Hello,

We build small compressors, pumps and saw benches for workshops that have only a single-phase supply. We need a single-phase induction motor on feet to drive them: 20,000 a year, at a factory cost of about €90 each. If cost and mass pull against each other, cost comes first.

The motor gives 2.2 kW at about 2,800 r/min from 220 V, 50 Hz, for hours on end, in a room at up to 40 °C. It has to run on a 16 A circuit and draw no more than 80 A at the moment of starting. Our compressors start under pressure, so it must start against 12 N·m, and carry peaks of 12 N·m without stalling. If a machine jams, the drive sees 25 N·m. Some machines turn left and some right; our electrician must be able to set this with ordinary hand tools and no extra parts.

It has to replace motors on our existing bases, so the IEC 60072 sizes for frame 90L are fixed. The axis is 90 mm above the soles. The four M8 bolts have 10 mm holes on 140 x 125 mm, the first pair 56 mm behind the shaft shoulder. The shaft end is 24 j6 x 50 mm, with an 8 x 7 x 40 mm key and an M8 x 19 mm end thread. Our belts pull with 600 N at the middle of the shaft end, and some couplings push the shaft inward with 300 N. The bearings should last 15,000 hours.

The space under our guards is 440 mm long, 200 mm wide and 250 mm high, shaft end included. One fitter lifts the motor into place, so please keep it to 23 kg.

The workshops are dusty and get splashed: IP44. A 12 mm test finger must not reach moving parts inside the motor or anything live.

Regards,
Purchasing, workshop machines

---

**Starting hard on one phase**

Rated torque is 2,200 W / 295 rad/s = 7.5 N·m, so the motor has to start against 1.6 times its rated torque. One winding on one phase gives a pulsing field and no starting torque at all. I need a second winding, 90 electrical degrees away, with its current shifted.

A three-phase motor with an inverter would start well, but an inverter of this size costs about as much as the whole €90. A permanent run capacitor alone is cheap, but typically starts with half of rated torque or less, under 4 N·m. A start capacitor alone starts well, but the motor then runs on one winding. At a typical power factor of 0.75 and 72% efficiency it would draw 2,200 / (220 x 0.54) = 18.5 A, too much for a 16 A circuit. So I take both: 40 µF that stays in, and 250 µF that is switched out near three quarters of speed. I expect 2,860 W input at a power factor of 0.95, or 13.7 A.

For the switching, a relay would sense winding voltage, which moves with the supply. A centrifugal switch senses speed itself, so I choose that. Two 14.7 g sintered weights pull a nylon collar back 4 mm against a 38 N spring, which frees a bronze leaf and opens the contacts by 2 mm. As the weights swing out, I estimate that their pull on the collar doubles, while the resistance grows by two fifths. The collar therefore snaps through its stroke instead of hovering with the contacts arcing. I estimate opening at about 2,250 r/min and closing at about 1,500.

**Iron, copper and a 0.35 mm gap**

The stator is 140 mm outside, 75 mm in the bore and 120 mm long, with 24 slots. The main winding has 200 turns in 16 slots, with a winding factor of 0.83. At 220 V the flux is 220 / (4.44 x 50 x 200 x 0.83) = 6.0 mWb. Half of it crosses a yoke of 16.1 x 120 mm, which gives 1.55 T. That is high, but a thicker yoke means a larger and heavier frame.

Our foundry pours A356 for the cage, with about 40% of copper's conductivity. I size 18 bars of 66 mm² for that alloy. The bars are skewed by 15 degrees, one stator slot, to even out the torque. The cage is gravity-cast straight into the stacked core. Pegs on one ring take balancing washers, and blades on the other can be cut.

The air gap is 0.35 mm. Belt pull gives 600 N x 44.5 mm = 26.7 N·m at the front bearing. Over a 211 mm span, with a 31 mm shaft, that bends the middle by less than 0.01 mm, so the gap depends on how true the seats are. Both shields therefore centre on 142 mm spigots, and the frame's registers lie within 0.04 mm of the stator seat.

**Belt pull and thrust**

The 24 mm shaft end makes 25 mm the next bearing bore. The front bearing carries 600 x 255.5 / 211 = 727 N. With 300 N of thrust, and without counting on the spring washer at the rear to take its share, the equivalent load is 0.56 x 727 + 1.9 x 300 = 980 N. A 6205, rated at 14 kN, gives about 17,000 hours at 2,820 r/min. The slimmer 6005, at about 11 kN, would give only some 8,400 on the same cautious count. I use 6205 at both ends.

The start switch sits just behind the front bearing, so the shaft must not wander there. The front bearing is held between its seat floor and a 2 mm steel retainer, with 0.1 mm of play. The rear one floats against a wave washer that takes up thermal growth.

The shaft is C45, turned and ground. In a jam its weakest place is the inner end of the keyway, where I count only the 20 mm circle left beside it. There 25 N·m and the belt pull give about 32 MPa together, far below yield. The belt also bends the shaft to and fro at every turn: 26.7 N·m on the 25 mm front journal is 17 MPa, or about 52 with a notch factor of 3 for its square shoulder, against a fatigue strength of roughly 200.

**A frame that keeps its grip**

Aluminium would save 1.9 kg on the 5 mm shell alone, and several kilograms with fins, feet and shields. But over an 80 K rise it grows 0.12 mm more than the steel core across 140 mm, and my press fit is only 0.08 mm. It would need a much heavier shrink fit, and a costly pressure die with slides. Grey iron grows with the core, takes threads directly and is cast in sand from cheap patterns. By your order of priorities I draw it in iron; the mass that comes with it misses your limit, and stays open until you answer.

The loss of 660 W has to leave a closed body. A radial fan, which works in either rotation, draws air through the cowl's grille, and the cowl turns it forward along the frame's fins. The fan is moulded polypropylene and the cowl is drawn from 1 mm steel. The grille openings are 8 mm, and a bead on the rear shield narrows the outlet to about 10.5 mm, so the test finger stays out.

**Where two capacitors fit**

Each capacitor is 40 x 90 mm. On the frame's flank, one in its housing would make the motor about 205 mm wide. Behind the cowl they would use up the 440 mm length and block the air. Above the terminals they would reach about 245 mm before any room for leads and pads. I put them beside the terminals, in two troughs that hang 10.5 mm below the box's floor on either side of the frame's pedestal. The motor is then 223 mm high and no wider than its cowl.

The box and lid are injection-moulded in flame-retardant PC-ABS, which suits the volume and this shape. Six studs stand on a phenolic board on a square 14 mm pitch. Two brass links join four of them, and turning both links through a right angle reverses the motor.

**Putting it together**

The wound, varnished stator is pressed into the frame from the rear. Core and governor go on the shaft, and the rotor is trued and balanced. Contact plate, retainer and front bearing follow; the front shield goes on, and two screws through the plate hold the retainer to it. After the rear bearing is on, this unit enters the frame from the front. Rear shield, fan, circlip and cowl close the other end. Gasket, box, board, capacitors, wiring and lid come last, then the test, the key and a protective sleeve on the shaft end.

**Against the brief**

- Power, speed and continuous duty at 40 °C: to be tested. Running current, 16 A: estimated at 13.7 A, to be tested.
- Starting current, 80 A: estimated at 64 A, to be tested.
- Starting torque, 12 N·m: estimated at 18 N·m, to be tested. Peaks of 12 N·m: estimated pull-out 13.5 N·m hot, a thin margin, to be tested.
- Jam torque, 25 N·m: the shaft carries it by calculation; the press fits of rotor core and stator core are to be tested.
- Belt pull and thrust: shaft and bearings carry them by calculation; the retainer and the front bearing's grip on the shaft are to be tested under thrust.
- Bearing life, 15,000 hours: met by calculation, about 17,000 for the front one; grease and seals are to be tested.
- Either rotation: met, with the two links, a screwdriver for the lid and a 7 mm spanner; no extra parts.
- Feet and shaft end: met, to the IEC sizes: axis at 90 mm, 10 mm holes on 140 x 125 mm, the first pair 56 mm behind the shoulder; end 24 j6 x 50 mm, key 8 x 7 x 40 mm, thread M8 x 19 mm.
- Space, 440 x 200 x 250 mm: met, at 395 x 176 x 223 mm with the sleeve on.
- Mass, 23 kg: missed. I estimate 26 kg, because frame and shields are iron. That is too much for one fitter's back, so I need your answer before release: can two fitters lift it into place, or shall I have a lighter frame costed, in aluminium? In the same shapes, frame and shields would weigh 5.4 kg less, which makes about 21 kg. The model doesn't have them: the shrink fit on the core, the bearing seats and the price of the die have to be worked out first.
- Test finger: met, with 8 mm at the grille, 10.5 mm at the outlet and a lid that needs a tool. IP44, against 1 mm wires and splashes, and the workshops' dust: to be tested.
- Cost, €90: not costed. Parts, tools and labour have to be priced for 20,000 a year before release. The mechanical switch, the sand-cast iron and the moulded and pressed covers serve it.

Other weak spots: I expect up to 1.8 T in the stator teeth, so a high supply voltage will raise current and heat. Friction in the governor shifts its opening speed, by my estimate between 2,130 and 2,380 r/min. The lid may bow by up to 0.35 mm between screws, which its gasket has to make up.

design.py (build123d, millimetres) builds the pieces and their assembly, and ends with product, the parts list, where each made piece names the folder of its shop programs. Its other words: bodies: what moves as one, the first standing still; joins: how the copies of a body hold; joints: a tree, each at 0 in the pose drawn; loose: taken away before the rest moves; flexible: thin and springy; stops: copies that meet at the end of a range; loops: pins that close a linkage; followers: pushed along until they touch; springs: their two ends; order: each copy with the way it comes from, and how far; show: about six seconds of the product at work; stands: false if it is held, hung or bolted down; mounted: what a wall, door or bench holds; along: threaded on before the wire is fixed; flexes: a piece that bends as the hinge; yearly: how many are made in a year; spec: the ratings, loads, sizes and flows of such a product; harnesses: wires and cables with their ends, holds and runs, cut to length; tolerances: datums, sizes and fits that matter, by piece. Part 1 of 2:

FILE: design.py
"""Single-phase two-capacitor induction motor, IEC 90L on feet: 2.2 kW, 220 V, two poles."""
import math
from functools import cache

from build123d import *

# Pieces on the motor's axis are built along X, with x = 0 on the front shield's face.
# IEC 60072, 90L B3: axis height, foot holes, shaft end and its ISO 773 key
AXIS_H, FOOT_A, FOOT_B, FOOT_C, FOOT_K = 90, 140, 125, 56, 10
END_D, END_L, END_TAP, END_TAP_L = 24, 50, 8, 19
KEY_W, KEY_H, KEY_L, KEY_DEPTH, KEY_ANGLE = 8, 7, 40, 4, -35
SHOULDER_X = -2  # the shoulder stands proud, so that a pulley runs clear of the shield
TIP_X, KEY_X, FOOT_X = SHOULDER_X - END_L, SHOULDER_X - END_L / 2, SHOULDER_X + FOOT_C
FOOT_HOLES = [(x, y) for x in (FOOT_X, FOOT_X + FOOT_B) for y in (FOOT_A / 2, -FOOT_A / 2)]

# Bearings 6205, located at the drive end and floating at the rear, and DIN 3760 seals
JOURNAL, BEARING_D, BEARING_W, FRONT_BEARING, REAR_BEARING, WAVE_GAP = 25, 52, 15, 10, 221, 2
SEAL_D, SEAL_W, SEAL_DEPTH, RELIEF_D, HUB_BORE, BOSS_R = 40, 5, 6.5, 44, 26, 32
RETAINER_T, RETAINER_HOLE, END_PLAY = 2, 46, 0.1
BOSS_X, REAR_FLOOR = FRONT_BEARING + BEARING_W + END_PLAY, REAR_BEARING + BEARING_W + WAVE_GAP

# Frame
FRAME_X0, FRAME_X1, SHELL_R, DRAFT = 33, 217, 75, 1.5
FIN_R, FIN_TIP, FIN_ROOT, FIN_PITCH, FIN_RAMP, SHORT_FIN_X1 = 85, 3.4, 5, 17, 15, 190
FOOT_END, FOOT_Y, FOOT_T, SOLE_Y = 12.5, 86, 12, 55
FOOT_X0, FOOT_X1 = FOOT_X - FOOT_END, FOOT_X + FOOT_B + FOOT_END  # 150 long, to go in the vise
LUG_T, FRONT_LUG, REAR_LUG, SCREW_Y, SCREW_Z = 12, 35, 201, 66, 43
PAD_X1, PAD_Y, PAD_Z, PAD_RIM = 113, 37, 84, 6
PLATE_HOLES, PLATE_ANGLE = (55, 67.5, 175.5, 188), 137
SHIELD_SCREWS = [(y, z) for y in (SCREW_Y, -SCREW_Y) for z in (SCREW_Z, -SCREW_Z)]
CAST_BORE, SPIGOT_D, SPIGOT_L, SPIGOT_T = 136, 142, 4, 3.5
BOX_SCREWS = [(x, y) for x in (FRAME_X0 + 10, PAD_X1 - 10) for y in (27, -27)]
EARTH, PAD_TAP, LEAD_X, LEAD_L, LEAD_W = (87, 27), 12, 46, 14, 34

# End shields, fan and cowl
WING_X, WING_T, WING_Y, WING_Z, HUB_R, RIB_W, RIB_R = 15, 14, 74, 49, 31, 12, 69
EAR_X, EAR_T, REAR_DISH, REAR_FACE = 222, 11, 236, 248
FAN_X, FAN_HUB_L, FAN_R, FAN_H, BLADES = 258, 22, 75, 50, 9
FAN_SEAT, FAN_TAPER, FAN_FLAT, FAN_GRIP, BLADE_FILLET = 22, 0.2, 9.5, 0.09, 1.2
COWL_X0, COWL_X1, COWL_R, COWL_T, COWL_CORNER = 220, 342, 88, 1, 36
COWL_SCREWS = (90, 207, 333)  # 3 degrees off even spacing, to leave a wall to the shield's screws
COWL_SCREW_X, EAR_R = EAR_X + EAR_T / 2, COWL_R - COWL_T - 0.2
PATCH_X, PATCH_ANGLE, PATCH_D, PATCH_T = 259, 210, 38, 0.3
GRILLE, GRILLE_PITCH, GRILLE_R, EDGE_BREAK = 8, 10, 59, 0.25

# Stator, rotor and shaft
CORE_X, CORE_L, STATOR_D, STATOR_BORE, AIR_GAP = 77, 120, 140, 75, 0.35
SLOTS, SLOT_TOP, SLOT_CENTRE, SLOT_R, SLOT_MOUTH = 24, 38.7, 49.6, 4.3, 2.6
LINER_T, LINER_CUFF, WEDGE_T, WEDGE_W = 0.25, 3, 1, 5.2
TURNS_L, AUX_TURNS, MAIN_TURNS = 30, (16, 41, 54), (3.5, 54.5, 63.5)
PAPER_X, PAPER_R, PAPER_T, PAPER_GAP = AUX_TURNS[0] - 1, MAIN_TURNS[1] - 0.02, 0.35, 0.5
BARS, SKEW, FRONT_RING, REAR_RING, RING_R = 18, 15, 8, 12, (18, 36.9)  # sized for A356, as no pure aluminium is cast here
ROTOR_STOCK = AIR_GAP  # the rotor's sheets are punched at the stator's bore; cutting the air gap thins the bridges over the bars
PEG_D, PEG_L, PEG_R, PEG_ANGLES = 5, 6, 31, (-45, 0, 45, 135, 180, 225)
GOVERNOR_D, CORE_STOP, CORE_SEAT, CLIP_D, CLIP_W = 31, 34.5, 32, 21, 1.3
CORE_X1, FAN_X1 = CORE_X + CORE_L, FAN_X + FAN_HUB_L
CLIP_X, SHAFT_X1 = FAN_X1 + 0.2, FAN_X1 + 6
SLOT_ANGLES = [360 * (k + 0.5) / SLOTS for k in range(SLOTS)]
AUX_ANGLES = [a for a in SLOT_ANGLES if 60 < a % 180 < 120]

# Centrifugal switch
SWITCH_X, SWITCH_T, SWITCH_R, SWITCH_SCREW, SWITCH_HOLE = BOSS_X + RETAINER_T, 3, 53, 43, 54
LEAF_T, LEAF_BEND, LEAF_ROOT, LEAF_FALL, CONTACT_Y, CONTACT_H, CONTACT_GAP, TAG_Z = 0.6, 3, -39, 2, 43, 1, 2, 20
LEAF_FREE = (4, 5)  # degrees that root and crown are bent further than they sit
LEAF_RISE = LEAF_T + 2 * CONTACT_H
LEAF_CROWN = LEAF_RISE + CONTACT_Y * math.tan(math.radians(LEAF_FALL))
LEAF_RIVETS, STRIP_RIVETS = [(LEAF_ROOT - 6, 5), (LEAF_ROOT - 6, -5)], [(CONTACT_Y, 10), (CONTACT_Y, -10)]
TIE_Y, TIE_Z = 27, 40
PIVOT_X, PIVOT_R, FINGER, FINGER_R, STROKE, WEIGHT_L, WEIGHT_W = 45.5, 32, 6.5, 2, 4, 14.5, 18
CARRIER_X, CARRIER_T, CARRIER_BEND, CARRIER_EAR = 65.5, 2, 1.6, 4
COLLAR_X, COLLAR_R, COLLAR_WALL, GROOVE_R = SWITCH_X + SWITCH_T + LEAF_CROWN + LEAF_T, 22.2, 1.8, 27.8
SPRING_X, SPRING_D, SPRING_WIRE, FORK = 39.5, 40, 2.2, WEIGHT_W + 0.6
COLLAR_FILLET, SEAT_FILLET = 0.9, 0.6
PLATE_SCREWS = [(0, SWITCH_SCREW), (0, -SWITCH_SCREW)]

# Terminal box: z = 0 is the underside of its floor
BOX_X0, BOX_X1, BOX_Y, BOX_H, WALL, NOTCH_X, NOTCH_Y, TROUGH = 25, 149, 85, 37, 2.2, 114, 39, 10.5
BOX_DRAFT, BOX_FILLET, FLANGE, FLANGE_T, LID_H, LID_SKIRT = 1, WALL / 2, 3, 3, 10.6, 6.4
LIP_DEPTHS = (15, 8, 2.4)
NOTCH_SCREW, NOTCH_SEAT = (NOTCH_X + 4, 24), 4.4  # two more screws, sunk in the notch, keep the lid down on its gasket
LID_SCREWS = [(x, y, LID_SKIRT) for x in (BOX_X0, BOX_X1) for y in (BOX_Y, -BOX_Y)] + [(NOTCH_SCREW[0], side * NOTCH_SCREW[1], NOTCH_SEAT) for side in (1, -1)]
GASKET_T, GASKET_GAP = 2.5, 1.6  # closed-cell sponge rubber, squeezed 36%
BOX_Z = AXIS_H + PAD_Z + GASKET_GAP
CAP_D, CAP_L, CAP_X, CAP_Y, CAP_Z, FOAM_T, GLAND_Z = 40, 90, 53, 62, 19.8, 8, 19
BOARD_X, BOARD_H, BOARD_EAR, STUD_PITCH, LINK_T, EARTH_H = 66, 9, 6.5, 14, 0.8, 5  # 21 lie free between studs and gland
BOARD_L, BOARD_W, BOARD_SCREWS = 40, 28, [(-4, 20), (-4, -20)]
STUDS = {name: (STUD_PITCH * (k % 3 - 1), STUD_PITCH * (0.5 - k // 3)) for k, name in enumerate(("V2", "U2", "Z2", "Z1", "V1", "U1"))}


def polar(r, angle):
    return r * math.cos(math.radians(angle)), r * math.sin(math.radians(angle))


def lean(depth, angle=DRAFT):
    return depth * math.tan(math.radians(angle))


def across(x):
    return Plane.YZ.offset(x)


def level(z):
    return Plane.XY.offset(z)


def radial(x, r, angle):
    """A place on a cylinder about X, with its z pointing outward."""
    return Rot(angle - 90, 0, 0) * Pos(x, 0, r)


def both_sides(points):
    """The points and their mirror images in the first axis."""
    return points + [(p[0], -p[1], *p[2:]) for p in reversed(points)]


def outline(points):
    """A polygon; a third number rounds that corner."""
    with BuildSketch() as s:
        with BuildLine():
            Polyline([p[:2] for p in points], close=True)
        make_face()
        for p in points:
            if len(p) > 2:
                fillet(s.vertices().sort_by_distance((*p[:2], 0))[0], p[2])
    return s.face()


def prism(points, plane, amount, taper=0):
    """An outline drawn out from a plane; with a taper it narrows on its way."""
    with BuildPart() as p:
        with BuildSketch(plane):
            add(outline(points))
        extrude(amount=amount, dir=plane.z_dir)
        if taper:
            draft([f for f in p.faces() if abs(f.normal_at().dot(plane.z_dir)) < 0.5], plane, taper if amount > 0 else -taper)
    return p.part


def turned(points, axis=Axis.X):
    """A body of revolution from (x, r) points, or from (r, z) points about Z."""
    with BuildPart() as p:
        with BuildSketch(Plane.XY if axis == Axis.X else Plane.XZ):
            add(outline(points))
        revolve(axis=axis)
    return p.part


def rod(d, x0, x1, y=0, z=0):
    return Solid.make_cylinder(d / 2, x1 - x0, Plane((x0, y, z), z_dir=(1, 0, 0)))


def tube(d, bore, x0, x1):
    return turned([(x0, bore / 2), (x0, d / 2), (x1, d / 2), (x1, bore / 2)])


def peg(d, z0, z1, x=0, y=0, taper=BOX_DRAFT):
    """A round boss or core pin that narrows from z0 to z1."""
    return Pos(x, y) * turned([(0, z0), (d / 2, z0), (d / 2 - lean(abs(z1 - z0), taper), z1), (0, z1)], Axis.Z)


def drilled(d, depth, tap=0, tap_depth=0):
    """The room of a blind hole that goes down from z = 0."""
    mouth = [(tap / 2, 1), (tap / 2, -tap_depth), (d / 2, -tap_depth)] if tap else [(d / 2, 1)]
    return turned([(0, 1), *mouth, (d / 2, -depth), (0, -depth - 0.3 * d)], Axis.Z)


def finned(fins, x0, x1, rear_ramp=FIN_RAMP):
    """The shell from x0 to x1 with fins (side, offset) that ramp down at both ends."""
    with BuildPart() as p:
        with BuildSketch(across(x0)) as s:
            Circle(SHELL_R)
            for side, v in fins:
                root, tip = math.sqrt(SHELL_R**2 - v**2) - 4, min(math.sqrt(FIN_R**2 - v**2), PAD_Z - 0.5)
                add(Rot(0, 0, side) * Pos(0, v) * outline(both_sides([(root, FIN_ROOT / 2), (tip, FIN_TIP / 2, 1.5)])))
            fillet([v for v in s.vertices() if abs(math.hypot(v.X, v.Y) - SHELL_R) < 0.01], 2.5)
        extrude(amount=x1 - x0)
        add(turned([(x0, 0), (x0, SHELL_R - 0.3), (x0 + FIN_RAMP, FIN_R + 2), (x1 - rear_ramp, FIN_R + 2), (x1, SHELL_R - 0.3), (x1, 0)]), mode=Mode.INTERSECT)
    return p.part


@cache
def frame_body():
    """The frame before it is bored and drilled."""
    inner, outer = [FIN_PITCH * k for k in (-1.5, -0.5, 0.5, 1.5)], 2.5 * FIN_PITCH
    top = FOOT_T - AXIS_H
    foot = prism([(SOLE_Y, -AXIS_H), (FOOT_Y, -AXIS_H), (FOOT_Y, top - 0.3, 1.5), (59.5, top + 0.4, 3), (52.5, -59, 6), (54.5, -50), (40, -55), (44, -68, 3)],
                 across(FOOT_X0 - 2), FOOT_X1 - FOOT_X0 + 4)
    foot &= prism([(FOOT_X0 - lean(50), 35), (FOOT_X1 + lean(50), 35), (FOOT_X1, FOOT_Y + 0.5, 3), (FOOT_X0, FOOT_Y + 0.5, 3)], Plane.XY, -AXIS_H - 1)
    foot -= [prism([(62, -AXIS_H - 1), (84, -AXIS_H - 1), (80, 3 - AXIS_H, 3), (70, 3 - AXIS_H, 6)], across(x - 5), 10) for x in (FOOT_X0, FOOT_X1)]
    with BuildPart() as p:
        add(finned([(side, v) for side in (0, 90, 180, 270) for v in inner] + [(90, outer), (90, -outer)], FRAME_X0, FRAME_X1))
        add(finned([(side, v) for side in (0, 180) for v in (outer, -outer)], FRONT_LUG + LUG_T - 2, SHORT_FIN_X1, 7))
        add([foot, foot.mirror(Plane.XZ)])
        for x, shape in ((FRONT_LUG, [(55, 26), (WING_Y, 26.5, 2), (WING_Y, WING_Z + 1, 2), (50, WING_Z + 1.6)]),
                         (REAR_LUG, [(62, 31), (78, 35, 2), (69, 51, 2), (50, 51.5)])):
            lug = prism(shape, across(x - 1), LUG_T + 2)
            lug &= prism([(x - lean(21), 45), (x + LUG_T + lean(21), 45), (x + LUG_T - lean(14), 80), (x + lean(14), 80)], Plane.XY, 60)
            add([one for half in (lug, lug.mirror(Plane.XY)) for one in (half, half.mirror(Plane.XZ))])
        add(prism(both_sides([(FRAME_X0, PAD_Y), (PAD_X1, PAD_Y, 3)]), level(PAD_Z), -30))
        add(pedestal_room(), mode=Mode.SUBTRACT)
    return p.part


def pedestal_room():
    """The pocket between the pedestal's rim and bosses, and the window for the leads."""
    with BuildPart() as p:
        with BuildSketch(level(PAD_Z + 5)) as s:
            with Locations(((FRAME_X0 + PAD_X1) / 2, 0)):
                Rectangle(PAD_X1 - FRAME_X0 - 2 * PAD_RIM, 2 * (PAD_Y - PAD_RIM))
            with Locations(BOX_SCREWS + [EARTH]):
                RectangleRounded(17, 14, 4, mode=Mode.SUBTRACT)
        extrude(amount=-30)
        add(rod(2 * SHELL_R + 1, FRAME_X0, PAD_X1), mode=Mode.SUBTRACT)
        with BuildSketch(level(PAD_Z + 5)), Locations((LEAD_X + 0.5, 0)):
            RectangleRounded(LEAD_L, LEAD_W, 4)
        extrude(amount=-28)
    return p.part


def frame_bore():
    r, seat, spigot = CAST_BORE / 2, STATOR_D / 2, SPIGOT_D / 2
    return [(FRAME_X0, spigot + 0.5), (FRAME_X0 + 0.5, spigot), (FRAME_X0 + SPIGOT_L + 1, spigot), (FRAME_X0 + SPIGOT_L + 1, r), (CORE_X, r), (CORE_X, seat),
            (FRAME_X1 - SPIGOT_L - 3, seat), (FRAME_X1 - SPIGOT_L - 1, spigot), (FRAME_X1 - 0.5, spigot), (FRAME_X1, spigot + 0.5)]


def lug_holes():
    return [Pos(x, y, z) * Rot(0, turn, 0) for x, turn in ((FRONT_LUG, -90), (REAR_LUG + LUG_T, 90)) for y, z in SHIELD_SCREWS]


def make_frame():
    with BuildPart() as p:
        add(frame_body())
        with Locations([(x, y, FOOT_T - AXIS_H) for x, y in FOOT_HOLES]):
            Cylinder(FOOT_K / 2, 2 * FOOT_T + 2, align=Align.CENTER, mode=Mode.SUBTRACT)
        add([turned([(FRAME_X0, 0), *frame_bore(), (FRAME_X1, 0)]),
             *[at * drilled(5, LUG_T + 4, 6, LUG_T + 2.5) for at in lug_holes()],
             *[Pos(x, y, PAD_Z) * drilled(4.2, PAD_TAP + 2, 5, PAD_TAP) for x, y in BOX_SCREWS + [EARTH]],
             *[radial(x, SHELL_R, PLATE_ANGLE) * drilled(3.5, 2) for x in PLATE_HOLES]], mode=Mode.SUBTRACT)
    return p.part


def bearing_room(floor, way, depth):
    """Bearing seat, relief, seal seat and shaft hole as (x, r), from the seat's mouth outward."""
    steps = [(depth, BEARING_D + 1), (depth - 0.5, BEARING_D), (0, BEARING_D), (0, RELIEF_D), (-0.6, SEAL_D + 0.6), (-1.2, SEAL_D), (-SEAL_DEPTH, SEAL_D),
             (-SEAL_DEPTH, HUB_BORE), (-10, HUB_BORE)]
    return [(floor + way * s, d / 2) for s, d in steps]


def spigot(face, way):
    """Seating face and spigot of a shield as (x, r), from the rim inward."""
    r, end = SPIGOT_D / 2, face + way * SPIGOT_L
    return [(face, SHELL_R - 0.1), (face, r), (end - way * 0.5, r), (end, r - 0.5), (end, r - SPIGOT_T)]


FRONT_ROOM, REAR_ROOM = bearing_room(FRONT_BEARING, 1, BOSS_X - FRONT_BEARING), bearing_room(REAR_FLOOR, -1, BEARING_W + WAVE_GAP + 1)


@cache
def front_shield_body():
    back = WING_X + WING_T
    with BuildPart() as p:
        add(turned([(0, 0), (0, HUB_R - 0.3, 1.5), (5, HUB_R, 1.5), (6, SHELL_R - 2.5, 22), (back, SHELL_R - 1.5), (back, SHELL_R), *spigot(FRAME_X0, 1),
                    (11, 65, 17), (10.3, BOSS_R + 0.6, 3), (BOSS_X, BOSS_R), (BOSS_X, 0)]))
        wings = prism(both_sides([(-WING_Y, WING_Z + 1, 4), (WING_Y, WING_Z + 1, 4)]), across(back), -WING_T, DRAFT)
        add(wings - rod(134, WING_X - 1, back + 1))
        rib = prism(both_sides([(28, RIB_W / 2), (RIB_R, RIB_W / 2)]), across(8), -5.5, DRAFT)
        rib += prism(both_sides([(50, RIB_W / 2 + 0.6), (RIB_R + 3, RIB_W / 2 + 0.6)]), across(26), -20.5, DRAFT) - turned([(27, 0), (27, 68), (9, 64, 14), (9, 0)])
        add([Rot(a, 0, 0) * rib for a in (90, 210, 330)])
        with BuildSketch(across(BOSS_X)):
            SlotCenterToCenter(2 * SWITCH_SCREW, 11, rotation=90)  # bosses for the retainer and the contact plate
        extrude(amount=9 - BOSS_X, taper=-2)
    return p.part


def make_front_shield():
    with BuildPart() as p:
        add(front_shield_body())
        add([turned([(BOSS_X, 0), *FRONT_ROOM, (0, 0)]), *[rod(6.6, 0, FRAME_X0, y, z) for y, z in SHIELD_SCREWS],
             *[across(BOSS_X) * Pos(at) * drilled(3.3, 13, 4, 11) for at in PLATE_SCREWS]], mode=Mode.SUBTRACT)
    return p.part


def make_retainer():
    """Lies behind the front bearing's outer ring, and takes the thrust that pushes the shaft in."""
    with BuildPart() as p:
        with BuildSketch() as s:
            Circle(BOSS_R)
            SlotCenterToCenter(2 * SWITCH_SCREW, 20, rotation=90)
            fillet([v for v in s.vertices() if 10 < abs(v.Y) < BOSS_R], 12)
            Circle(RETAINER_HOLE / 2, mode=Mode.SUBTRACT)
            with Locations(PLATE_SCREWS):
                Circle(2.25, mode=Mode.SUBTRACT)
        extrude(amount=RETAINER_T)
    return p.part


@cache
def rear_shield_body(reach=EAR_R, taper=0):
    """Dish, hub and the ears that take the shield's and the cowl's screws."""
    mouth, ear = REAR_ROOM[0][0], math.degrees(math.atan2(SCREW_Z, SCREW_Y))
    with BuildPart() as p:
        for angle, width in ((ear, 17), (180 - ear, 17), (90, 13), (177 + ear, 22), (3 - ear, 22)):
            add(Rot(angle, 0, 0) * prism(both_sides([(69, width / 2 + 3), (95, width / 2 - 1)]), across(EAR_X), EAR_T, DRAFT))
        add(turned([(EAR_X, 0), (EAR_X, reach), (EAR_X + EAR_T, reach - lean(EAR_T, taper)), (EAR_X + EAR_T, 0)]), mode=Mode.INTERSECT)
        add(turned([(EAR_X, 0), (EAR_X, EAR_R + EAR_T - 1.2), (EAR_X + EAR_T, EAR_R - 1.2), (EAR_X + EAR_T, 0)]), mode=Mode.INTERSECT)  # leads the cowl on
        add(turned([(REAR_FACE, 0), (REAR_FACE, HUB_R - 0.4, 2), (REAR_DISH, HUB_R, 3), (REAR_DISH, SHELL_R - 2.5, 9), (EAR_X, SHELL_R - 2),
                    (EAR_X, SHELL_R + 1.6), (FRAME_X1 + 1.5, SHELL_R + 1.5),  # a bead narrows the air outlet to 10.5, against fingers
                    *spigot(FRAME_X1, -1), (REAR_DISH - 5, 67, 5), (REAR_DISH - 5, BOSS_R + 0.4, 3), (mouth, BOSS_R), (mouth, 0)]))
    return p.part


def make_rear_shield():
    with BuildPart() as p:
        add(rear_shield_body())
        add([turned([(REAR_ROOM[0][0], 0), *REAR_ROOM, (REAR_FACE, 0)]), *[rod(6.6, FRAME_X1, REAR_FACE, y, z) for y, z in SHIELD_SCREWS],
             *[radial(COWL_SCREW_X, COWL_R - COWL_T, a) * drilled(4.2, 10, 5, 8) for a in COWL_SCREWS]], mode=Mode.SUBTRACT)
    return p.part


def slot(inset, top):
    """A stator slot between parallel teeth, lying along the first axis."""
    r = SLOT_R - inset
    u, v = polar(r, 90 + 180 / SLOTS)
    half = v - lean(SLOT_CENTRE + u - top, 180 / SLOTS)
    with BuildSketch() as s:
        with BuildLine():
            Polyline((SLOT_CENTRE + u, v), (top, half), (top, -half), (SLOT_CENTRE + u, -v))
            ThreePointArc((SLOT_CENTRE + u, v), (SLOT_CENTRE + r, 0), (SLOT_CENTRE + u, -v))
        make_face()
    return s.face()


def make_stator_core():
    with BuildPart() as p:
        with BuildSketch(across(CORE_X)):
            Circle(STATOR_D / 2 + 0.04)
            Circle(STATOR_BORE / 2, mode=Mode.SUBTRACT)
            with Locations([Rot(0, 0, a) for a in SLOT_ANGLES]):
                add(slot(0, SLOT_TOP), mode=Mode.SUBTRACT)
                Rectangle(SLOT_CENTRE, SLOT_MOUTH, align=(Align.MIN, Align.CENTER), mode=Mode.SUBTRACT)
        extrude(amount=CORE_L)
    return p.part


def make_slot_liner():
    with BuildPart() as p:
        with BuildSketch(across(CORE_X - LINER_CUFF)):
            add(slot(0.02, SLOT_TOP + 0.05))
            add(slot(0.02 + LINER_T, SLOT_TOP), mode=Mode.SUBTRACT)
        extrude(amount=CORE_L + 2 * LINER_CUFF)
    return p.part


def make_slot_wedge():
    with BuildPart() as p:
        Box(CORE_L + 2 * LINER_CUFF, WEDGE_W, WEDGE_T, align=(Align.CENTER, Align.CENTER, Align.MIN))
    return p.part


def at_both_ends(shape):
    """A shape drawn at the core's rear end, and its twin at the front end."""
    return [shape, shape.mirror(across(CORE_X + CORE_L / 2))]


def winding(angles, turns, reach, bend=False):
    """Coil sides that stand out of their slots by reach, and the laced rings of end turns (gap, r0, r1)."""
    gap, r0, r1 = turns  # each winding's end turns swell where the other's thin out; drawn as even rings
    with BuildPart() as side:
        with BuildSketch(across(CORE_X - reach)):
            add(slot(0.04 + LINER_T, SLOT_TOP + WEDGE_T))
        extrude(amount=CORE_L + 2 * reach)
        if bend:
            add(at_both_ends(prism([(CORE_X1 + gap + 1, 46), (CORE_X1 + gap + 1, r1 - 3), (CORE_X1 + reach - 0.5, r1 - 3), (CORE_X1 + reach - 0.5, 46)], level(-3.2), 6.4)))
    with BuildPart() as p:
        add(at_both_ends(turned([(CORE_X1 + gap, r0, 3), (CORE_X1 + gap, r1, 3), (CORE_X1 + TURNS_L, r1, 3), (CORE_X1 + TURNS_L, r0, 3)])))
        add([Rot(a, 0, 0) * side.part for a in angles])
    return p.part


def make_main_winding():
    return winding([a for a in SLOT_ANGLES if a not in AUX_ANGLES], MAIN_TURNS, PAPER_X, bend=True)


def make_auxiliary_winding():
    return winding(AUX_ANGLES, AUX_TURNS, AUX_TURNS[0] + 5)


def sector(r0, r1, x0, x1, middle, angle):
    """A part of a ring about X."""
    with BuildPart() as p:
        with BuildSketch():
            add(outline([(x0, r0), (x1, r0), (x1, r1), (x0, r1)]))
        revolve(axis=Axis.X, revolution_arc=angle)
    return Rot(middle - angle / 2, 0, 0) * p.part


def make_phase_paper():
    """A band between the two windings' end turns; its tongues cover the auxiliary coil sides, and lap their liners. x = 0 on the core's face."""
    with BuildPart() as p:
        add(sector(PAPER_R - PAPER_T, PAPER_R, PAPER_X, TURNS_L, 180, 360 - PAPER_GAP))
        add([sector(PAPER_R - PAPER_T, PAPER_R, 1, PAPER_X, middle, 64) for middle in (90, 270)])
    return p.part


def make_phase_sheet():
    """A crescent between the ends of the main coil sides and the auxiliary end turns."""
    with BuildPart() as p:
        add(Rot(0, -90, 0) * sector(SLOT_TOP + WEDGE_T, PAPER_R - PAPER_T - 0.1, 0, PAPER_T, 0, 118))
    return p.part


@cache
def bar_sections():
    with BuildSketch() as s:
        with BuildLine():
            Polyline((24.8, 1.8), (33.4, 3.3))
            ThreePointArc((33.4, 3.3), (36.7, 0), (33.4, -3.3))
            Polyline((33.4, -3.3), (24.8, -1.8))
            ThreePointArc((24.8, -1.8), (23.1, 0), (24.8, 1.8))
        make_face()
    return [Rot(0, 0, 360 * k / BARS) * s.face() for k in range(BARS)]


def skewed(section):
    return Solid.extrude_linear_with_rotation(across(CORE_X) * section, (CORE_X, 0, 0), (CORE_L, 0, 0), SKEW)


def make_rotor_core(stock=0):
    with BuildPart() as p:
        add(tube(STATOR_BORE - 2 * AIR_GAP + 2 * stock, CORE_SEAT, CORE_X, CORE_X1))
        add([skewed(bar) for bar in bar_sections()], mode=Mode.SUBTRACT)
    return p.part


def end_rings():
    """The cage's two rings. The rotor is balanced in two planes: by washers riveted on the front ring's pegs, and by cuts in the rear ring's blades."""
    r0, r1 = RING_R
    front, rear = [turned([(x, r0), (x + t, r0 + lean(abs(t), 2), 1), (x + t, r1 - lean(abs(t), 2), 1), (x, r1)]) for x, t in ((CORE_X, -FRONT_RING), (CORE_X1, REAR_RING))]
    pin = across(CORE_X - FRONT_RING) * peg(PEG_D, 0, -PEG_L, PEG_R, taper=3)
    blade = prism(both_sides([(r0 + 3, 2, 1.2), (r1 - 3, 2, 1.2)]), across(CORE_X1 + REAR_RING), 8, 3)
    return [front + [Rot(a, 0, 0) * pin for a in PEG_ANGLES], rear + [Rot(40 * k, 0, 0) * blade for k in range(9)]]


def make_cage():
    with BuildPart() as p:
        add([skewed(bar) for bar in bar_sections()] + end_rings())
    return p.part


def shaft_steps():
    """Each length of the shaft as (from, to, diameter, length and depth of the lead-in at its outer end): j6 end, k6 journal with the square shoulder,
    the collar's track, the carrier's knurled seat, the core's stop and knurled seat, a land that the core slips over, k6 journal, the fan's taper."""
    journal, stop = FRONT_BEARING + BEARING_W, CARRIER_X + CARRIER_T
    return [(TIP_X, SHOULDER_X, END_D, 1, 1), (SHOULDER_X, journal, JOURNAL + 0.01, 0, 0), (journal, CARRIER_X - 3, GOVERNOR_D - 0.04, 0.15, 0.15),
            (CARRIER_X - 3, stop, GOVERNOR_D + 0.06, 1, 0.05), (stop, CORE_X, CORE_STOP, 0.3, 0.3), (CORE_X, CORE_X1, CORE_SEAT + 0.02, 2, 0.11),
            (CORE_X1, REAR_BEARING, CORE_SEAT - 0.2, 0.5, 0.5), (REAR_BEARING, FAN_X, JOURNAL + 0.01, 0.5, 0.5),
            (FAN_X, FAN_X1, FAN_SEAT + 2 * FAN_TAPER, FAN_HUB_L, FAN_TAPER), (FAN_X1, SHAFT_X1, FAN_SEAT, 0.5, 0.5)]


def shaft_profile(stock=0):
    """(x, r) from end to end; the end and the journals are ground."""
    points = []
    for x0, x1, d, lead, depth in shaft_steps():
        extra = stock if END_D <= d < JOURNAL + 1 else 0
        r, lead, depth = d / 2 + extra, lead and lead + extra, depth and depth + extra
        points += [(x0, r - depth), (x0 + lead, r), (x1, r)] if x0 < CORE_X else [(x0, r), (x1 - lead, r), (x1, r - depth)]
    return [b for a, b in zip([(0, 0), *points], points) if math.dist(a, b) > 0.001]


def make_shaft():
    with BuildPart() as p:
        add(turned([(TIP_X, 0), *shaft_profile(), (SHAFT_X1, 0)]))
        add([tube(END_D, CLIP_D, CLIP_X, CLIP_X + CLIP_W),  # DIN 471 groove
             Pos(TIP_X, 0, 0) * Rot(0, -90, 0) * (drilled(6.8, END_TAP_L + 5, END_TAP, END_TAP_L) + peg(10, 0, -4, taper=45))], mode=Mode.SUBTRACT)
        with BuildSketch(level(END_D / 2 - KEY_DEPTH)), Locations((KEY_X, 0)):
            SlotOverall(KEY_L, KEY_W)
        extrude(amount=KEY_H, mode=Mode.SUBTRACT)
        add(prism(both_sides([(FAN_X + 2, FAN_SEAT), (SHAFT_X1, FAN_SEAT)]), level(FAN_FLAT), 5), mode=Mode.SUBTRACT)
    return p.part


def sleeve_body(wall):
    """The sleeve's room, or its outside; both narrow toward the shaft's tip, which the sleeve grips by 0.3."""
    tip, r, half = -END_L - wall, END_D / 2 + wall, KEY_W / 2 + 0.5 + wall
    with BuildPart() as p:
        add(turned([(-1, 0), (-1, r + 0.31), (tip, r - 0.15), (tip, 0)]))
        add(prism([(-half, 3), (half, 3), (half, r + KEY_H - KEY_DEPTH + 0.5), (-half, r + KEY_H - KEY_DEPTH + 0.5)], across(-1), tip + 1, 0.55))
    return p.part


def make_sleeve():
    with BuildPart() as p:
        add(sleeve_body(1.4))
        fillet(p.faces().sort_by(Axis.X)[0].edges(), 0.6)
        add([sleeve_body(0), rod(9, -END_L - 2, 0)], mode=Mode.SUBTRACT)
    return p.part


def fan_bore():
    """The fan's D-shaped bore. Its draft is the taper of the shaft, which it grips all along; the flat drives it."""
    r = (FAN_SEAT - FAN_GRIP) / 2
    flat = prism([(FAN_X + 2.5, FAN_FLAT + FAN_TAPER), (FAN_X1, FAN_FLAT), (FAN_X1, FAN_SEAT), (FAN_X + 2.5, FAN_SEAT)], Plane.XZ.offset(-r), 2 * r)
    return turned([(FAN_X, 0), (FAN_X, r + FAN_TAPER), (FAN_X1, r), (FAN_X1, 0)]) - flat


def make_fan():
    hub, back = FAN_SEAT / 2 + 2.7, FAN_X + 2.4
    blade = prism([(FAN_X, hub - 1), (FAN_X1, hub - 1), (FAN_X1, hub + 3, 3), (FAN_X + FAN_H, 40, 6), (FAN_X + FAN_H, FAN_R - 1.5, 10), (FAN_X, FAN_R - 0.5)], level(-2), 4)
    blade &= prism(both_sides([(FAN_X, 1.25), (FAN_X + FAN_H + 1, 0.75)]), Plane.XZ, -FAN_R)
    with BuildPart() as p:
        add(turned([(FAN_X, 0), (FAN_X, FAN_R), (back, FAN_R - 0.1), (back, hub + 0.3), (FAN_X1, hub - 0.2), (FAN_X1, 0)]))
        add([Rot(360 * k / BLADES, 0, 0) * blade for k in range(BLADES)])
        roots = p.edges().filter_by_position(Axis.X, back - 0.1, FAN_X1 - 1)
        fillet([e for e in roots if math.hypot(e.center().Y, e.center().Z) < FAN_R - 2], BLADE_FILLET)  # blades, hub and disc blend into each other
        add(fan_bore(), mode=Mode.SUBTRACT)
    return p.part


def cowl_body(inset, x0=COWL_X0):
    return turned([(x0, 0), (x0, COWL_R - inset), (COWL_X1 - inset, COWL_R - inset, COWL_CORNER - inset), (COWL_X1 - inset, 0)])


GRILLE_HOLES = [(i * GRILLE_PITCH, j * GRILLE_PITCH) for i in range(-6, 7) for j in range(-6, 7) if math.hypot(i, j) * GRILLE_PITCH < GRILLE_R]


def make_cowl():
    """The cut edges that a hand meets are broken: both of the rim, and the outer ones of the grille."""
    with BuildPart() as p:
        add(cowl_body(0))
        with BuildSketch(across(COWL_X1 + 1)), Locations(GRILLE_HOLES):
            RectangleRounded(GRILLE, GRILLE, 1)
        extrude(amount=-7, mode=Mode.SUBTRACT)
        chamfer(p.edges(Select.NEW), EDGE_BREAK)
        add([cowl_body(COWL_T), *[radial(COWL_SCREW_X, COWL_R, a) * Solid.make_cylinder(2.75, 4, level(-3)) for a in COWL_SCREWS]], mode=Mode.SUBTRACT)
        chamfer(p.faces().sort_by(Axis.X)[0].edges(), EDGE_BREAK)
    return p.part


def make_cowl_patch():
    """A round self-adhesive disc on the cowl's flank, under the paint."""
    with BuildPart() as p:
        with BuildSketch():
            Circle(PATCH_D / 2)
        extrude(amount=2 * PATCH_D, both=True)
        add(Pos(0, 0, -COWL_R) * tube(2 * (COWL_R + PATCH_T), 2 * COWL_R, -PATCH_D, PATCH_D), mode=Mode.INTERSECT)
    return p.part


def make_contact_plate():
    with BuildPart() as p:
        with BuildSketch():
            Circle(SWITCH_R)
            Circle(SWITCH_HOLE / 2, mode=Mode.SUBTRACT)
            with Locations(PLATE_SCREWS):
                Circle(2.25, mode=Mode.SUBTRACT)
            with Locations(LEAF_RIVETS + STRIP_RIVETS + [(0.9 * y, 0.9 * TIE_Z) for y in (TIE_Y, -TIE_Y)]):
                Circle(1.6, mode=Mode.SUBTRACT)
        extrude(amount=SWITCH_T)
    return p.part


def leaf_plan(root=LEAF_ROOT):
    """Root with its solder tag, a ring round the shaft, and tongue."""
    with BuildSketch() as s:
        Circle(SWITCH_HOLE / 2 + 7)
        add(outline([(root - 11, -10, 1), (0, -10), (0, 10), (root - 3, 10, 1), (root - 3, TAG_Z + 3, 1), (root - 9, TAG_Z + 3, 1), (root - 11, 10)]))
        add(outline(both_sides([(28, 8), (CONTACT_Y + 4, 4, 2)])))
        Circle(SWITCH_HOLE / 2, mode=Mode.SUBTRACT)
        with Locations(Pos(root - LEAF_ROOT, 0)), Locations(LEAF_RIVETS):
            Circle(1.6, mode=Mode.SUBTRACT)
    return s.face()


def make_contact_leaf():
    """Crowned across its ring, where the collar bears. Free, the crown stands 2.7 higher: 0.8 of that shuts the contacts, and 1.9 presses them with 2 N."""
    under = [(-60, 0), (LEAF_ROOT, 0, LEAF_BEND), (0, LEAF_CROWN, LEAF_BEND), (60, LEAF_CROWN - lean(60, LEAF_FALL))]
    side = under + [(y, z + LEAF_T, *r) for y, z, *r in reversed(under)]
    with BuildPart() as p:
        extrude(leaf_plan(), 6, dir=(0, 0, 1))
        add(prism(side, Plane.XZ.offset(-40), 80), mode=Mode.INTERSECT)
    return p.part


def make_contact_strip():
    with BuildPart() as p:
        add(prism([(CONTACT_Y + y, z, 1) for y, z in ((-4.5, -15), (4.5, -15), (4.5, TAG_Z + 3), (-4.5, TAG_Z + 3))], Plane.XY, LEAF_T))
        with Locations(STRIP_RIVETS):
            Hole(1.6)
    return p.part


def carrier_web():
    """The flat middle of the carrier: a ring on the shaft and two arms."""
    with BuildSketch() as s:
        Circle(PIVOT_R - CARRIER_EAR - 3.2)
        Rectangle(FORK - 2 * CARRIER_BEND, 2 * (PIVOT_R + CARRIER_EAR))
        fillet([v for v in s.vertices() if abs(v.Y) < PIVOT_R and abs(v.X) < FORK], 1)
        Circle(GOVERNOR_D / 2, mode=Mode.SUBTRACT)
    return s.face()


def make_carrier():
    inner, outer, back, tip = FORK / 2, FORK / 2 + CARRIER_T, CARRIER_X + CARRIER_T, PIVOT_X - CARRIER_EAR
    channel = both_sides([(CARRIER_X, inner, CARRIER_BEND), (tip, inner), (tip, outer), (back, outer, CARRIER_BEND + CARRIER_T)])
    with BuildPart() as fork:
        with BuildSketch(Plane.XZ), Locations((PIVOT_X + 15, PIVOT_R)):
            SlotCenterToCenter(30, 2 * CARRIER_EAR)
            with Locations((-15, 0)):
                Circle(1.55, mode=Mode.SUBTRACT)
        extrude(amount=outer + 1, both=True)
        add(prism(channel, Plane.XY, 40), mode=Mode.INTERSECT)
    with BuildPart() as p:
        extrude(across(CARRIER_X) * carrier_web(), CARRIER_T, dir=(1, 0, 0))
        add([fork.part, Rot(180, 0, 0) * fork.part])
    return p.part


def weight_section():
    """A bell crank about its pivot: x runs to the rear, y outward. Its heel rests on the collar's skirt.
    As it swings out, its mass gains radius and lever while its short finger loses lever: its pull on the collar doubles, and the force
    of spring and leaf grows by two fifths. So it snaps through the whole stroke at 2,250 r/min, and falls back only at 1,500."""
    heel, hub, neck, notch = COLLAR_R - PIVOT_R, 3.5, (-1, 1.5), FINGER_R + COLLAR_WALL + 1
    with BuildSketch() as s:
        add(outline([(neck[0], 0), (neck[0], -FINGER), (neck[1], -FINGER), (neck[1], -hub, 1), (notch, -hub, 1), (notch, heel, 1),
                     (WEIGHT_L, heel, 1), (WEIGHT_L, heel + 3, 1), (2, 2.8)]))
        Circle(hub)
        with Locations((0, -FINGER)):
            Circle(FINGER_R)
        Circle(1.6, mode=Mode.SUBTRACT)
    return s.face()


def make_weight():
    with BuildPart() as p:
        extrude(weight_section(), WEIGHT_W / 2, both=True)
    return p.part


def collar_profile():
    """(x, r) of the collar's outside from nose to skirt, and of its two hollows."""
    bore, front, rear, tail = GOVERNOR_D / 2 + 0.2, PIVOT_X - FINGER_R - 0.4, PIVOT_X + FINGER_R, CARRIER_X - STROKE

    def flange(x, r):
        return [(x - 0.12, COLLAR_R, COLLAR_FILLET), (x + 0.12, r), (x + COLLAR_WALL - 0.12, r), (x + COLLAR_WALL + 0.12, COLLAR_R, COLLAR_FILLET)]

    outside = [(COLLAR_X, SWITCH_HOLE / 2 + 4), (COLLAR_X + 1.5, SWITCH_HOLE / 2 + 4), (COLLAR_X + COLLAR_WALL + 0.1, COLLAR_R, COLLAR_FILLET),
               *flange(front - COLLAR_WALL, GROOVE_R), *flange(rear, GROOVE_R), (tail, COLLAR_R)]
    seat = [(tail, COLLAR_R - 1.5), (SPRING_X, COLLAR_R - COLLAR_WALL, SEAT_FILLET), (SPRING_X, bore + 1.7, SEAT_FILLET),
            (SPRING_X + 13, bore + 1.5), (SPRING_X + 13, bore + 0.16)]
    nose = [(SPRING_X - 2, bore), (SPRING_X - 2, COLLAR_R - 2, COLLAR_FILLET), (COLLAR_X, COLLAR_R - 1.9, 1.5)]
    return outside, seat, nose


def make_collar():
    outside, seat, nose = collar_profile()
    with BuildPart() as p:
        add(turned(outside + seat + nose))
        for y in (FORK / 2, -FORK / 2 - 1.2):  # ribs beside the fingers, which turn the collar with the shaft
            ribs = prism(both_sides([(y, GROOVE_R - 2.2), (y + 1.2, GROOVE_R - 2.2)]), across(PIVOT_X - FINGER_R - 1), 2 * FINGER_R + 2)
            add(ribs - rod(2 * COLLAR_R - 1, COLLAR_X, CARRIER_X))
    return p.part


def box_plan(grow, r, nose=1):
    """The U-shaped outline of box and lid, grown outward from the top of the box's wall."""
    x0, x1, y, notch = BOX_X0 - grow, BOX_X1 + grow, BOX_Y + grow, NOTCH_Y - grow
    return both_sides([(x0, y, r), (x1, y, r), (x1, notch, nose), (NOTCH_X + grow, notch, 2)])


def tub(inset):
    """The box's outside, or with inset its room: a floor between two troughs."""
    side, knee, low = BOX_Y - inset, lean(inset, 25), inset - TROUGH
    half = [(side, BOX_H), (side - lean(BOX_H - low, BOX_DRAFT), low, 23 - inset), (51.5 + knee, low, 20 - inset), (42.5 + knee, inset, 1 + inset)]
    with BuildPart() as p:
        add(prism(half + [(-q[0], *q[1:]) for q in reversed(half)], across(BOX_X0 - 1), BOX_X1 - BOX_X0 + 2))
        add(prism(both_sides([(BOX_X0 + inset, 90), (BOX_X1 - inset, 90)]), level(BOX_H), -60, BOX_DRAFT), mode=Mode.INTERSECT)
        ends = [f for f in p.faces() if abs(f.normal_at().X) > 0.99]
        fillet([e for f in ends for e in f.edges() if e.center().Z < BOX_H - 0.1], 2 if inset else 3)
        if inset:  # the corners are filled to carry the gasket, where it passes inside the screws
            x0, x1 = BOX_X0 + inset, BOX_X1 - inset
            add(prism(both_sides([(x0 - 2, side - 5.5), (x0 + 5.5, side + 2), (x1 - 5.5, side + 2), (x1 + 2, side - 5.5)]), level(BOX_H), -60, BOX_DRAFT), mode=Mode.INTERSECT)
        add(prism(both_sides([(NOTCH_X - inset, NOTCH_Y + inset, 2 + inset), (BOX_X1 + 9, NOTCH_Y + inset)]), level(BOX_H), -60, -BOX_DRAFT), mode=Mode.SUBTRACT)
        if inset:  # the notch's wall blends into floor and ends
            fillet([e for e in p.edges(Select.NEW) if e.center().Z < BOX_H - 0.1], BOX_FILLET)
    return p.part


@cache
def box_room():
    """The inside, with saddles and end stops for the capacitors, and the holes of the floor."""
    with BuildPart() as p:
        add(tub(WALL))
        for y in (CAP_Y, -CAP_Y):
            for x, top in ((CAP_X - 1.3, 7), (CAP_X + 20, 5), (CAP_X + CAP_L - 20, 5)):
                rib = Pos(x, y) * prism(both_sides([(-0.6, 24), (0.6, 24)]), level(top), -17, -0.6)
                add(rib - rod(CAP_D, CAP_X, CAP_X + CAP_L, y, CAP_Z), mode=Mode.SUBTRACT)
            add(Pos(0, y) * prism(both_sides([(CAP_X + CAP_L + 0.7, 0.5), (BOX_X1, 0.5)]), level(10), -20, -0.6), mode=Mode.SUBTRACT)
        add([peg(5.6, WALL, -GASKET_GAP, x, y) for x, y in BOX_SCREWS] + [peg(13, WALL, 0, *EARTH)])
        add([peg(2.8, WALL, -8, BOARD_X + x, y, 0.5) for x, y in BOARD_SCREWS])
        add(prism(both_sides([(LEAD_X - LEAD_L / 2, LEAD_W / 2, 3), (BOARD_X - BOARD_L / 2, LEAD_W / 2, 3)]), level(WALL), -WALL, BOX_DRAFT))
    return p.part


def lid_screw_holes():
    return [peg(2.35, BOX_H, BOX_H + seat - 16.7, x, y, 0.5) for x, y, seat in LID_SCREWS]


def gland_hole():
    return rod(20.4, NOTCH_X - 4, NOTCH_X + 1, 0, GLAND_Z)  # for an M20 x 1.5 gland


def notch_ears(width, z, height):
    """Two ears that stand out of the notch's wall and take the lid's screws."""
    x, y = NOTCH_SCREW
    plan = both_sides([(NOTCH_X - 1, width / 2), (x + width / 2, width / 2, width / 2 - 0.3)])
    return [Pos(0, side * y) * prism(plan, level(z), height, BOX_DRAFT) for side in (1, -1)]


def make_box():
    with BuildPart() as p:
        add(tub(0))
        add(prism(box_plan(FLANGE, FLANGE + 0.1, FLANGE), level(BOX_H), -FLANGE_T, BOX_DRAFT))
        fillet(p.faces().filter_by(Axis.Z).sort_by(Axis.Z)[-2].inner_wires()[0].edges(), BOX_FILLET)  # under the flange
        add([peg(5.8, BOX_H - FLANGE_T, BOX_H + seat - 18.1, x, y) for x, y, seat in LID_SCREWS[:4]])
        add(notch_ears(5.8, BOX_H, NOTCH_SEAT - 18.1))
        add([peg(9.5, 0, -GASKET_GAP, x, y) for x, y in BOX_SCREWS] + [peg(7.5, 0, -9.5, BOARD_X + x, y) for x, y in BOARD_SCREWS])
        add([box_room(), gland_hole(), *lid_screw_holes()], mode=Mode.SUBTRACT)
    return p.part


def lid_room():
    """The gasket's recess, which passes inside the screws, and the hollow above it."""
    return prism(box_plan(1.8, 11.6, 1.8), Plane.XY, GASKET_GAP, 2) + [prism(box_plan(-0.4, 11), Plane.XY, LID_SKIRT - 0.5, 2), prism(box_plan(-3.4, 8), Plane.XY, LID_H - WALL, 2)]


def lid_lip():
    """Reaches into the box, against splashes, and stiffens the lid between its screws: deepest along the front, shallow over the gland's nut."""
    roof, (front, side, notch) = LID_H - WALL, LIP_DEPTHS
    depth = [(BOX_X0, roof), (BOX_X0, -front), (BOX_X0 + 6, -front), (BOX_X0 + 14, -side), (BOX_X1, -side), (BOX_X1, roof)]
    with BuildPart() as p:
        add(prism(box_plan(-2.7, 8.7), level(roof), -roof - front, 0.6))
        add(prism(box_plan(-4.6, 6.8), level(roof), -roof - front, -0.6), mode=Mode.SUBTRACT)
        add(prism(depth, Plane.XZ.offset(-BOX_Y), 2 * BOX_Y), mode=Mode.INTERSECT)
        add(prism([(-14, -notch), (14, -notch), (20, -side), (-20, -side)], across(NOTCH_X - 6), 6), mode=Mode.SUBTRACT)
    return p.part


def make_lid():
    flash = [(-10, 0), (6.5, 14), (1.7, 5), (10, 0), (-6.5, -14), (-1.7, -5)]
    with BuildPart() as p:
        for grow, z0, z1, edge in ((FLANGE, 0, LID_SKIRT, 0.6), (1.2, LID_SKIRT - 1, LID_SKIRT + 2.2, 0.8), (-1, LID_SKIRT, LID_H, 0.8)):
            step = prism(box_plan(grow, FLANGE + 0.1, FLANGE), level(z0), z1 - z0, 2)
            add(step.solid().fillet(edge, step.faces().sort_by(Axis.Z)[-1].edges()))
        add(notch_ears(6.4, 0, NOTCH_SEAT))
        add([lid_room(), *[peg(8.5 if seat == LID_SKIRT else 6.8, LID_H, seat, x, y, 2) + peg(3.3, seat, 0, x, y, 0.5) for x, y, seat in LID_SCREWS],
             prism(both_sides([(38, 34), (98, 34)]), level(LID_H), -0.6),  # panel for the wiring label
             *[Pos(82.5, y) * prism(flash, level(LID_H), -0.6) for y in (CAP_Y, -CAP_Y)]], mode=Mode.SUBTRACT)
        add(lid_lip())
    return p.part


def make_lid_gasket():
    with BuildPart() as p:
        with BuildSketch():
            add(outline(box_plan(1.5, 11.3, 1.5)))
            add(outline(box_plan(-WALL, 7.6)), mode=Mode.SUBTRACT)
        extrude(amount=GASKET_T)
    return p.part


def make_base_gasket():
    with BuildPart() as p:
        with BuildSketch():
            add(outline(both_sides([(FRAME_X0, PAD_Y, 1), (PAD_X1, PAD_Y, 3)])))
            with Locations(((FRAME_X0 + PAD_X1) / 2, 0)):
                RectangleRounded(PAD_X1 - FRAME_X0 - 2 * PAD_RIM + 1, LEAD_W + 3, 3, mode=Mode.SUBTRACT)
                RectangleRounded(43, 2 * PAD_Y - 7, 3, mode=Mode.SUBTRACT)
            with Locations(BOX_SCREWS):
                Circle(5, mode=Mode.SUBTRACT)
        extrude(amount=GASKET_T)
    return p.part


def make_foam_pad():
    with BuildPart() as p:
        Box(30, 26, FOAM_T, align=(Align.CENTER, Align.CENTER, Align.MAX))
    return p.part


def stud_pockets():
    """Hexagon pockets that keep the studs' heads from turning."""
    return [Pos(x, y) * prism([polar(4.2, 60 * k) for k in range(6)], Plane.XY, BOARD_H / 2, 1) for x, y in STUDS.values()]


def make_terminal_board():
    with BuildPart() as p:
        with BuildSketch():
            RectangleRounded(BOARD_L, BOARD_W, 3)
        extrude(amount=BOARD_H, taper=1.5)
        with BuildSketch(), Locations((BOARD_SCREWS[0][0], 0)):
            SlotCenterToCenter(2 * BOARD_SCREWS[0][1], 10, rotation=90)
        extrude(amount=BOARD_EAR, taper=1.5)
        add(stud_pockets() + [peg(4.3, BOARD_H, 0, x, y) for x, y in [*STUDS.values(), *BOARD_SCREWS]], mode=Mode.SUBTRACT)
    return p.part


def make_link():
    with BuildPart() as p:
        with BuildSketch():
            SlotCenterToCenter(STUD_PITCH, 9)
            with GridLocations(STUD_PITCH, 0, 2, 1):
                Circle(2.25, mode=Mode.SUBTRACT)
        extrude(amount=LINK_T)
    return p.part


# Bought parts
def hexagon(flats, z0, z1):
    return prism([polar(flats / math.sqrt(3), 60 * k) for k in range(6)], level(z0), z1 - z0)


def ring(d, bore, h):
    return turned([(bore / 2, 0), (d / 2, 0), (d / 2, h), (bore / 2, h)], Axis.Z)


def shank(d, length, point=0.5):
    return [(0, -length), (d / 2 - min(point, 0.4 * d), -length), (d / 2, point - length), (d / 2, 0)]


def make_cap_screw():
    return turned([*shank(6, 30), (5, 0), (5, 5.4), (4.5, 6), (0, 6)], Axis.Z) - hexagon(5, 2.7, 6)

def make_pan_screw(d, length, head, high, point=0.5):
    body = turned([*shank(d, length, point), (head / 2, 0), (head / 2, high * 0.85, high * 0.45), (head / 6, high), (0, high)], Axis.Z)
    arm = prism([(-0.27 * head, high), (-0.1 * head, high * 0.4), (0.1 * head, high * 0.4), (0.27 * head, high)], Plane.XZ.offset(-0.1 * d), 0.2 * d)
    return body - [arm, Rot(0, 0, 90) * arm]


def make_stud():
    return turned([*shank(4, 20), (0, 0)], Axis.Z) + hexagon(7, 0, 2.8)


def make_nut(d, flats, high):
    return hexagon(flats, 0, high) - Solid.make_cylinder(d / 2, high)


def make_rivet(grip):
    return turned([(0, 1.8), (2.2, 1.4, 1.5), (2.6, 0), (1.5, 0), (1.5, -grip), (2.6, -grip), (2.2, -grip - 1.4, 1.5), (0, -grip - 1.8)], Axis.Z)


def make_contact_tip():
    return turned([(0, 0), (2.5, 0), (2.5, 0.6), (0.8, CONTACT_H, 4), (0, CONTACT_H)], Axis.Z)


def make_key():
    with BuildPart() as p:
        with BuildSketch():
            SlotOverall(KEY_L, KEY_W)
        extrude(amount=KEY_H)
    return p.part


def make_bearing():
    """Inner and outer ring."""
    balls = Pos(0, 0, BEARING_W / 2) * Torus(19.5, 3.97)  # the row of balls as a ridge on the outer ring
    return ring(33.6, JOURNAL, BEARING_W) - Pos(0, 0, BEARING_W / 2) * Torus(19.5, 4), ring(BEARING_D, 34, BEARING_W) + balls


def make_seal():
    lip, r = JOURNAL / 2 - 0.2, SEAL_D / 2
    return turned([(0, r), (SEAL_W, r), (SEAL_W, r - 1.5), (1.5, r - 1.5), (1.5, lip + 2), (4.5, lip + 2), (3.5, lip), (3, lip), (0, lip + 1)])


def make_wave_washer():
    """Four waves, 3.5 high when free, drawn 0.2 into the bearing that it preloads with 110 N."""
    lift = (WAVE_GAP + 0.2 - 0.5) / 2
    rims = [Edge.make_spline([Vector(lift + polar(lift, 60 * k)[0], *polar(r, 15 * k)) for k in range(24)], periodic=True) for r in (22.5, 25.5)]
    return Solid.extrude(Face.make_surface_from_curves(*rims), (0.5, 0, 0))


def make_circlip():
    return tube(27, CLIP_D, 0, 1.2) - prism(both_sides([(0, 1.5), (2, 1.5)]), Plane.XY, 20)  # without its plier lugs


def make_gland():
    """M20 x 1.5, shut by its blanking plug until the supply cable is fitted."""
    body = turned([(6.5, -8), (10, -8), (10, 9), (11.5, 9), (11.5, 27, 5), (0, 27), (0, 20), (6.5, 20)], Axis.Z)
    return body + [hexagon(24, z0, z1) - Solid.make_cylinder(8, 30) for z0, z1 in ((0, 5), (10, 20))]


def make_capacitor():
    return turned([(0, 0), (0, CAP_D / 2, 1), (CAP_L, CAP_D / 2, 3), (CAP_L, 0)])


AXIS = Pos(0, 0, AXIS_H)
ROTOR = AXIS * Rot(KEY_ANGLE, 0, 0)
SWITCH = AXIS * Location(across(SWITCH_X + SWITCH_T))
BOX = Pos(0, 0, BOX_Z)
BOARD = BOX * Pos(BOARD_X, 0, WALL)
GLAND = BOX * Pos(NOTCH_X - lean(BOX_H - GLAND_Z, BOX_DRAFT), 0, GLAND_Z) * Rot(0, 90 + BOX_DRAFT, 0) * Rot(0, 0, 90)
PIVOTS = [ROTOR * Rot(a, 0, 0) * Pos(PIVOT_X, PIVOT_R, 0) for a in (90, 270)]
M6_LOCK, M5_LOCK, M4_LOCK, M5_WASHER, M4_WASHER = 1.6, 1.2, 0.9, 1, 0.8  # split spring washers, pressed flat, and plain ones
# The factory's lugs lie between two nuts, with a washer where there are one or three; the links and the installer's lugs lie above, under nuts of their own
NUT_H, LUG_H = 3.2, 0.8
LUG_Z = BOARD_H + NUT_H
LINK_Z = LUG_Z + 2 * LUG_H + M4_LOCK + NUT_H
SHIELD_SEATS = [AXIS * Pos(x, y, z) * Rot(0, a, 0) for x, a in ((WING_X, -90), (EAR_X + EAR_T, 90)) for y, z in SHIELD_SCREWS]
COWL_SEATS, BOX_SEATS = [AXIS * radial(COWL_SCREW_X, COWL_R, a) for a in COWL_SCREWS], [BOX * Pos(x, y, WALL + M5_WASHER) for x, y in BOX_SCREWS]
EARTH_SEAT, PLATE_SEATS = Pos(*EARTH, AXIS_H + PAD_Z + EARTH_H + M5_WASHER), [SWITCH * Pos(y, z, M4_WASHER) for y, z in PLATE_SCREWS]
